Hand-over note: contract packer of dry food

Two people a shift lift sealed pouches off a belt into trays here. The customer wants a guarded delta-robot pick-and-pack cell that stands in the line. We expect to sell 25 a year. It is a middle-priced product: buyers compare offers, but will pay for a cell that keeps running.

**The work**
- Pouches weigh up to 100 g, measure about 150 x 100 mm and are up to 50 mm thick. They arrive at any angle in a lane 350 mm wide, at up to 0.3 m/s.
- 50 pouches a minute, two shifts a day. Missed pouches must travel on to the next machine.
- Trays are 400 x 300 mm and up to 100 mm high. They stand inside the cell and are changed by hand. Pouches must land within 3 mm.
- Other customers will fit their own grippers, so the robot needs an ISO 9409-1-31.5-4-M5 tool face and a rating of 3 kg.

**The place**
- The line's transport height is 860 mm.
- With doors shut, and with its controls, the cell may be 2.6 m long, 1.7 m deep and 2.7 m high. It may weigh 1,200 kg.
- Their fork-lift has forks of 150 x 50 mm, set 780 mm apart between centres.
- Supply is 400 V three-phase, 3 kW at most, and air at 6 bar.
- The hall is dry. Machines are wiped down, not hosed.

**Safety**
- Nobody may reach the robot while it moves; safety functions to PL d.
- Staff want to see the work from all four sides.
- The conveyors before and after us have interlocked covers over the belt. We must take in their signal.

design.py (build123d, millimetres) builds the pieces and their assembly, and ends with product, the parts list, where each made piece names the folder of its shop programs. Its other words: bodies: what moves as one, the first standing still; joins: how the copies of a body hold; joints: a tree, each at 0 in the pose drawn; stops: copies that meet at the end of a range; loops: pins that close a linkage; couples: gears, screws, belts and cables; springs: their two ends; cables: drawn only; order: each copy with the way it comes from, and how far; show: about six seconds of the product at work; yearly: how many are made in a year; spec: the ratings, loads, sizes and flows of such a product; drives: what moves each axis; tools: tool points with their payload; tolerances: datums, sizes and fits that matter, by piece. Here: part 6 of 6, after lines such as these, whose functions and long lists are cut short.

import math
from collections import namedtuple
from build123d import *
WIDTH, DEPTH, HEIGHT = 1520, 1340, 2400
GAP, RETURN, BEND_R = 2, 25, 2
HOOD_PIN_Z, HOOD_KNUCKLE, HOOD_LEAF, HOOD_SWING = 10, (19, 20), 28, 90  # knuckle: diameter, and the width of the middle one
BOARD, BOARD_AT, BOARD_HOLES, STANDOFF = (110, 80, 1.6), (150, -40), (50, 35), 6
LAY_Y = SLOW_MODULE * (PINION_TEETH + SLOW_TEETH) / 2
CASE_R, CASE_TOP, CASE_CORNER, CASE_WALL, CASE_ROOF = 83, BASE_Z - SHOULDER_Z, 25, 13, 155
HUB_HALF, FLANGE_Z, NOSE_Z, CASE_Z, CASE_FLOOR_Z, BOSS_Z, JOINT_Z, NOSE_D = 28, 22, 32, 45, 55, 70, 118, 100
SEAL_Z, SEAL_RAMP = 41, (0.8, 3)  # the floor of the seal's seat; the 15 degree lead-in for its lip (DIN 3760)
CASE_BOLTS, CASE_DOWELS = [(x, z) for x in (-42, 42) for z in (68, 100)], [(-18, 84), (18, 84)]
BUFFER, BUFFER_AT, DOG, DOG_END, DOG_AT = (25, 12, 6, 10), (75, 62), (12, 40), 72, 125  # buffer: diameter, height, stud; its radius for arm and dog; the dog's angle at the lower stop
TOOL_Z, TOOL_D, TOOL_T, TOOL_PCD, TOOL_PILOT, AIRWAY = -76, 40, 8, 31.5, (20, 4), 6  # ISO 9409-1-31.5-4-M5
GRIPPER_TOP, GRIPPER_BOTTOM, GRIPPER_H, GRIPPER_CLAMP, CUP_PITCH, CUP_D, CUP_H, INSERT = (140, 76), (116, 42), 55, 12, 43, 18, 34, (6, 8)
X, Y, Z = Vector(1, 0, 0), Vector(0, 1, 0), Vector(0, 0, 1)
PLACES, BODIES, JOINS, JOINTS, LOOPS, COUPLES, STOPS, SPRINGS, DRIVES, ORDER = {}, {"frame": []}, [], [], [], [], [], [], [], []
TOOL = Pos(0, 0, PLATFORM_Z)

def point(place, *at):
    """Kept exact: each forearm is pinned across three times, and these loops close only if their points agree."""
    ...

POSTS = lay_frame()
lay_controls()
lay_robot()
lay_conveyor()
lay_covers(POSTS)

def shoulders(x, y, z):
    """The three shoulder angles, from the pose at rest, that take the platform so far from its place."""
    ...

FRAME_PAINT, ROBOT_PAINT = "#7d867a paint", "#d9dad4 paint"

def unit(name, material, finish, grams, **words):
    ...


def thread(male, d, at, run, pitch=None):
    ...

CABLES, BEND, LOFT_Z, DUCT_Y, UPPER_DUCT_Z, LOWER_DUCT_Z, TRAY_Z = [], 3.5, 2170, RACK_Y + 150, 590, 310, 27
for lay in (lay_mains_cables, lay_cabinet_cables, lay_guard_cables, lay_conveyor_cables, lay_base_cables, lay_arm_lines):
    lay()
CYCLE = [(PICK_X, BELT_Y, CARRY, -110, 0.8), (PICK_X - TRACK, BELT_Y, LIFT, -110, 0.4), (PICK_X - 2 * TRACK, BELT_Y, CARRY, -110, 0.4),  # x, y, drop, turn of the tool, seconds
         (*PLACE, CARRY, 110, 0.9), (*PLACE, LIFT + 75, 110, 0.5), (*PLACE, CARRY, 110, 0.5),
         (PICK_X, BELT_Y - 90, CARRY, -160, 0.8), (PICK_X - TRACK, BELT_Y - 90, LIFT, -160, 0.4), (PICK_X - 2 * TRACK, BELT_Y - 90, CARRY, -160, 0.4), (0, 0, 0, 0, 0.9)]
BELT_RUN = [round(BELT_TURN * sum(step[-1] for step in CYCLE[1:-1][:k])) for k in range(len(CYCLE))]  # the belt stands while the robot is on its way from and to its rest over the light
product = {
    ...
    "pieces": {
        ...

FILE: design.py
        "Belt": unit("polyurethane conveyor belt 420 x 2, 4510 long, translucent green", "TPU", "#2f453f rubber", 4400, flexible=True),
        "Gearmotor": unit("worm gear motor 0.2 kW 400 V, 20:1, with encoder, hollow shaft 14", "aluminium", "black paint", 5600),
        "Gearmotor shaft": unit("worm gear motor 0.2 kW 400 V, 20:1, with encoder, hollow shaft 14", "steel", "steel", 230),
        "Servo case": unit("AC servo motor 80 mm flange, 0.75 kW 400 V 2.4 N m, with resolver, shaft seal and 24 V holding brake, shaft bored 12 for a plug-in pinion", "aluminium", "black paint", 3300),
        "Servo shaft": unit("AC servo motor 80 mm flange, 0.75 kW 400 V 2.4 N m, with resolver, shaft seal and 24 V holding brake, shaft bored 12 for a plug-in pinion", "steel", "steel", 300),
        "Wrist motor": unit("flat servo actuator 100 W 48 V with 10:1 planetary gear and resolver, 54 x 40 on a 76 flange, slotted hollow output, flexing lead with plug", "aluminium", "aluminium", 300),
        "Wrist shaft": unit("flat servo actuator 100 W 48 V with 10:1 planetary gear and resolver, 54 x 40 on a 76 flange, slotted hollow output, flexing lead with plug", "steel", "steel", 50),
        "Brake button": unit("brake release push button 16 mm, 24 V 3 A", "stainless steel 304", "stainless steel", 18, threads=[thread(True, 16, (0, 0, 0), 18 * Z, 1)]),
        "Button nut": unit("panel nut M16 x 1", "brass", "nickel", 3, threads=[thread(False, 16, (0, 0, 0), 3 * Z, 1)]),
        "Standoff": unit("hexagon standoff M3 x 6, male to female", "brass", "nickel", 1.2, threads=[thread(True, 3, (0, 0, 0), -5 * Z), thread(False, 3, (0, 0, STANDOFF), -5 * Z)]),
        "Ejector": unit("vacuum ejector with filter, 24 V suction and blow-off valves and vacuum switch", "aluminium", "dark grey paint", 240),
        "Arm tube": unit("carbon fibre tube 54 x 50, cut to 265, drilled in a jig and painted", "carbon fibre", ROBOT_PAINT, 135),
        "Rod": unit("carbon fibre tube 14 x 12, cut to 640 and cross-drilled in a jig", "carbon fibre", "black plastic", 41),
        "Buffer": unit("polyurethane stop buffer 25 x 12, 90 Shore A, M6 stud", "TPU", "black rubber", 12, threads=[thread(True, BUFFER[2], (0, 0, 0), -BUFFER[3] * Z)]),
        "Fork pin": unit("headed pin 4 h9 x 25 with a groove for a DIN 6799 clip, stainless", "stainless steel 303", "stainless steel", 2.6),
        "Stay pin": unit("headed pin 4 h9 x 29 with a groove for a DIN 6799 clip, stainless", "stainless steel 303", "stainless steel", 3),
        "Clip": {"bought": "DIN6799 3.2"},
        "Hose fitting": unit("push-in fitting M10 x 1 with sealing ring, for 8 mm hose", "brass", "nickel", 14, threads=[thread(True, 10, (0, 0, 0), -8 * Z, 1)]),
        "Insert": {"bought": "INSERT M5x8"},
        "Cup stem": unit("bellows suction cup 18 mm, 3.5 folds, silicone, M5 male", "brass", "nickel", 2.4, threads=[thread(True, 5, (0, 0, 0), 5 * Z)]),
        "Cup": unit("bellows suction cup 18 mm, 3.5 folds, silicone, M5 male", "silicone", "#b5523c rubber", 2.5, flexible=True),
        "32008 outer ring": unit("taper roller bearing 32008, 40 x 68 x 19", "bearing steel 100Cr6", "ground steel", 90),
        "32008 inner ring": unit("taper roller bearing 32008, 40 x 68 x 19", "bearing steel 100Cr6", "ground steel", 180),
        "32006 outer ring": unit("taper roller bearing 32006, 30 x 55 x 17", "bearing steel 100Cr6", "ground steel", 56),
        "32006 inner ring": unit("taper roller bearing 32006, 30 x 55 x 17", "bearing steel 100Cr6", "ground steel", 114),
        "6203 outer ring": {"bought": "BEARING 6203"},
        "6203 inner ring": {"bought": "BEARING 6203"},
        "6002 outer ring": {"bought": "BEARING 6002"},
        "6002 inner ring": {"bought": "BEARING 6002"},
        "6901 outer ring": {"bought": "BEARING 6901"},
        "6901 inner ring": {"bought": "BEARING 6901"},
        "6003 outer ring": {"bought": "BEARING 6003"},
        "6003 inner ring": {"bought": "BEARING 6003"},
        "6001 outer ring": {"bought": "BEARING 6001"},
        "6001 inner ring": {"bought": "BEARING 6001"},
        "Shaft seal 60": unit("rotary shaft seal 60 x 80 x 8, type A, nbr", "rubber NBR", "black rubber", 25),
        "Shaft seal 15": unit("rotary shaft seal 15 x 24 x 7, pressure type for vacuum to 10 bar, fkm", "rubber FKM", "black rubber", 4),
        "Shaft seal 16": unit("rotary shaft seal 16 x 28 x 7, pressure type for vacuum to 10 bar, fkm", "rubber FKM", "black rubber", 5),
        "Sealing cap": unit("bore sealing cap 55 x 7, nbr on steel", "rubber NBR", "black rubber", 22),
        "Layshaft cap": unit("bore sealing cap 28 x 7, nbr on steel", "rubber NBR", "black rubber", 7),
        "Lock nut": unit("self-locking shaft nut KM6, M30 x 1.5", "steel", "blackened steel", 43, threads=[thread(False, 30, (0, 0, 0), 7 * Z, 1.5)]),
        "Support ring": unit("support ring DIN 988 17 x 24 x 1.5", "spring steel", "steel", 2.7),
        "Oil plug": unit("screw plug DIN908 M10x1 with captive sealing ring", "steel", "zinc steel", 7, threads=[thread(True, 10, (0, 0, 0), -8 * Z, 1)]),
        "O-ring": {"bought": "ORING 10x2.5"},
        "Key 10x8": unit("parallel key DIN 6885 A 10 x 8 x 18", "steel C45", "steel", 10),
        "Key 6x6": unit("parallel key DIN 6885 A 6 x 6 x 12", "steel C45", "steel", 3),
        "Key 5x5": unit("parallel key DIN 6885 A 5 x 5 x 40", "steel C45", "steel", 7.6),
        "Spring pin 4x18": unit("spring pin ISO 8752 4 x 18", "spring steel", "blackened steel", 1.1),
        "Spring pin 3x22": unit("spring pin ISO 8752 3 x 22, stainless", "stainless spring steel 301", "stainless steel", 0.8),
        "Spring pin 3x6": unit("spring pin ISO 8752 3 x 6, stainless", "stainless spring steel 301", "stainless steel", 0.2),
        "Spring pin 3x14": unit("spring pin ISO 8752 3 x 14, stainless", "stainless spring steel 301", "stainless steel", 0.5),
        "Bolt M6x16": {"bought": "ISO4017 M6x16"},
        "Bolt M6x35": {"bought": "ISO4017 M6x35"},
        "Bolt M8x16": {"bought": "ISO4017 M8x16"},
        "Bolt M16x40": {"bought": "ISO4017 M16x40"},
        "Button screw M4x8": {"bought": "ISO7380 M4x8"},
        "Button screw M4x10": {"bought": "ISO7380 M4x10"},
        "Button screw M4x12": {"bought": "ISO7380 M4x12"},
        "Button screw M4x20": {"bought": "ISO7380 M4x20"},
        "Button screw M5x8": {"bought": "ISO7380 M5x8"},
        "Button screw M5x10": {"bought": "ISO7380 M5x10"},
        "Button screw M5x12": {"bought": "ISO7380 M5x12"},
        "Button screw M5x16": {"bought": "ISO7380 M5x16"},
        "Button screw M5x20": {"bought": "ISO7380 M5x20"},
        "Button screw M6x10": {"bought": "ISO7380 M6x10"},
        "Button screw M6x12": {"bought": "ISO7380 M6x12"},
        "Button screw M6x16": {"bought": "ISO7380 M6x16"},
        "Button screw M6x20": {"bought": "ISO7380 M6x20"},
        "Clinch nut M4": {"bought": "CLINCH M4"},
        "Clinch nut M5": {"bought": "CLINCH M5"},
        "Clinch nut M6": {"bought": "CLINCH M6"},
        "Dowel 5x12": {"bought": "ISO2338 5x12"},
        "Dowel 6x18": {"bought": "ISO2338 6x18"},
        "Diamond pin": unit("diamond dowel pin 6 x 18, shank m6 as ISO 8734, lands g6, hardened and ground", "steel", "steel", 3.2),
        "Spring pin 12x40": unit("spring pin ISO 8752 12 x 40, stainless", "stainless spring steel 301", "stainless steel", 22),
        "Nut M20": {"bought": "ISO4032 M20"},
        "Nyloc nut M5": {"bought": "ISO7040 M5"},
        "Screw M3x5": {"bought": "ISO4762 M3x5"},
        "Screw M4x25": {"bought": "ISO4762 M4x25"},
        "Screw M5x12": {"bought": "ISO4762 M5x12"},
        "Screw M5x16": {"bought": "ISO4762 M5x16"},
        "Screw M5x20": {"bought": "ISO4762 M5x20"},
        "Screw M6x20": {"bought": "ISO4762 M6x20"},
        "Screw M6x25": {"bought": "ISO4762 M6x25"},
        "Screw M8x20": {"bought": "ISO4762 M8x20"},
        "Screw M8x25": {"bought": "ISO4762 M8x25"},
        "Screw M8x30": {"bought": "ISO4762 M8x30"},
        "Screw M10x25": {"bought": "ISO4762 M10x25"},
    },
    "bodies": BODIES,
    "joins": JOINS,
    "joints": JOINTS,
    "loops": LOOPS,
    "couples": COUPLES,
    "stops": STOPS,
    "springs": SPRINGS,
    "drives": DRIVES,
    # 3 kg is the robot's rating; the cups hold about 32 N, three times what a pouch of 0.1 kg pulls at 10 g. At 10 g the 3 kg put 570 N at most into a rod, which its ball joints hold.
    "tools": [{"on": "Gripper-1", "at": point(TOOL, 0, 0, TOOL_Z - GRIPPER_H - 3 - CUP_H), "payload_kg": 3}],
    # Case and cover are reamed together, before their bearing seats are bored.
    "tolerances": {"together": [["Gear case", "Gear cover"]],
                   "Gear case": {"general": "ISO 2768-mK", "datums": [[0, CASE_TOP, CASE_DOWELS[0][1]], [0, 0, SEAL_Z + 10]], "features": [{"at": [0, LAY_Y, BOSS_Z - 5], "position": 0.02}]}},
    "cables": CABLES,
    "order": ORDER,
    "show": [{"move": {**shoulders(x, y, -drop), "tool": turn, "belt": belt}, "seconds": seconds} for (x, y, drop, turn, seconds), belt in zip(CYCLE, BELT_RUN)],
    "spec": {
        "size": [None, None, HEIGHT + 2 * HOOD_PIN_Z + GAP], "grams": 960000, "volts": 400, "watts": 3000,
        "mates": [["Spindle-1", f"PCD {TOOL_PCD}"]],
        "flows": [{"of": "air", "bar": 0.8, "in": point(PLACES["Cup stem"][1], 0, 0, -4), "out": point(PLACES["Hose fitting"][0], 0, 0, 4), "bore": 2}],  # vacuum: from a cup to the hose
    },
}
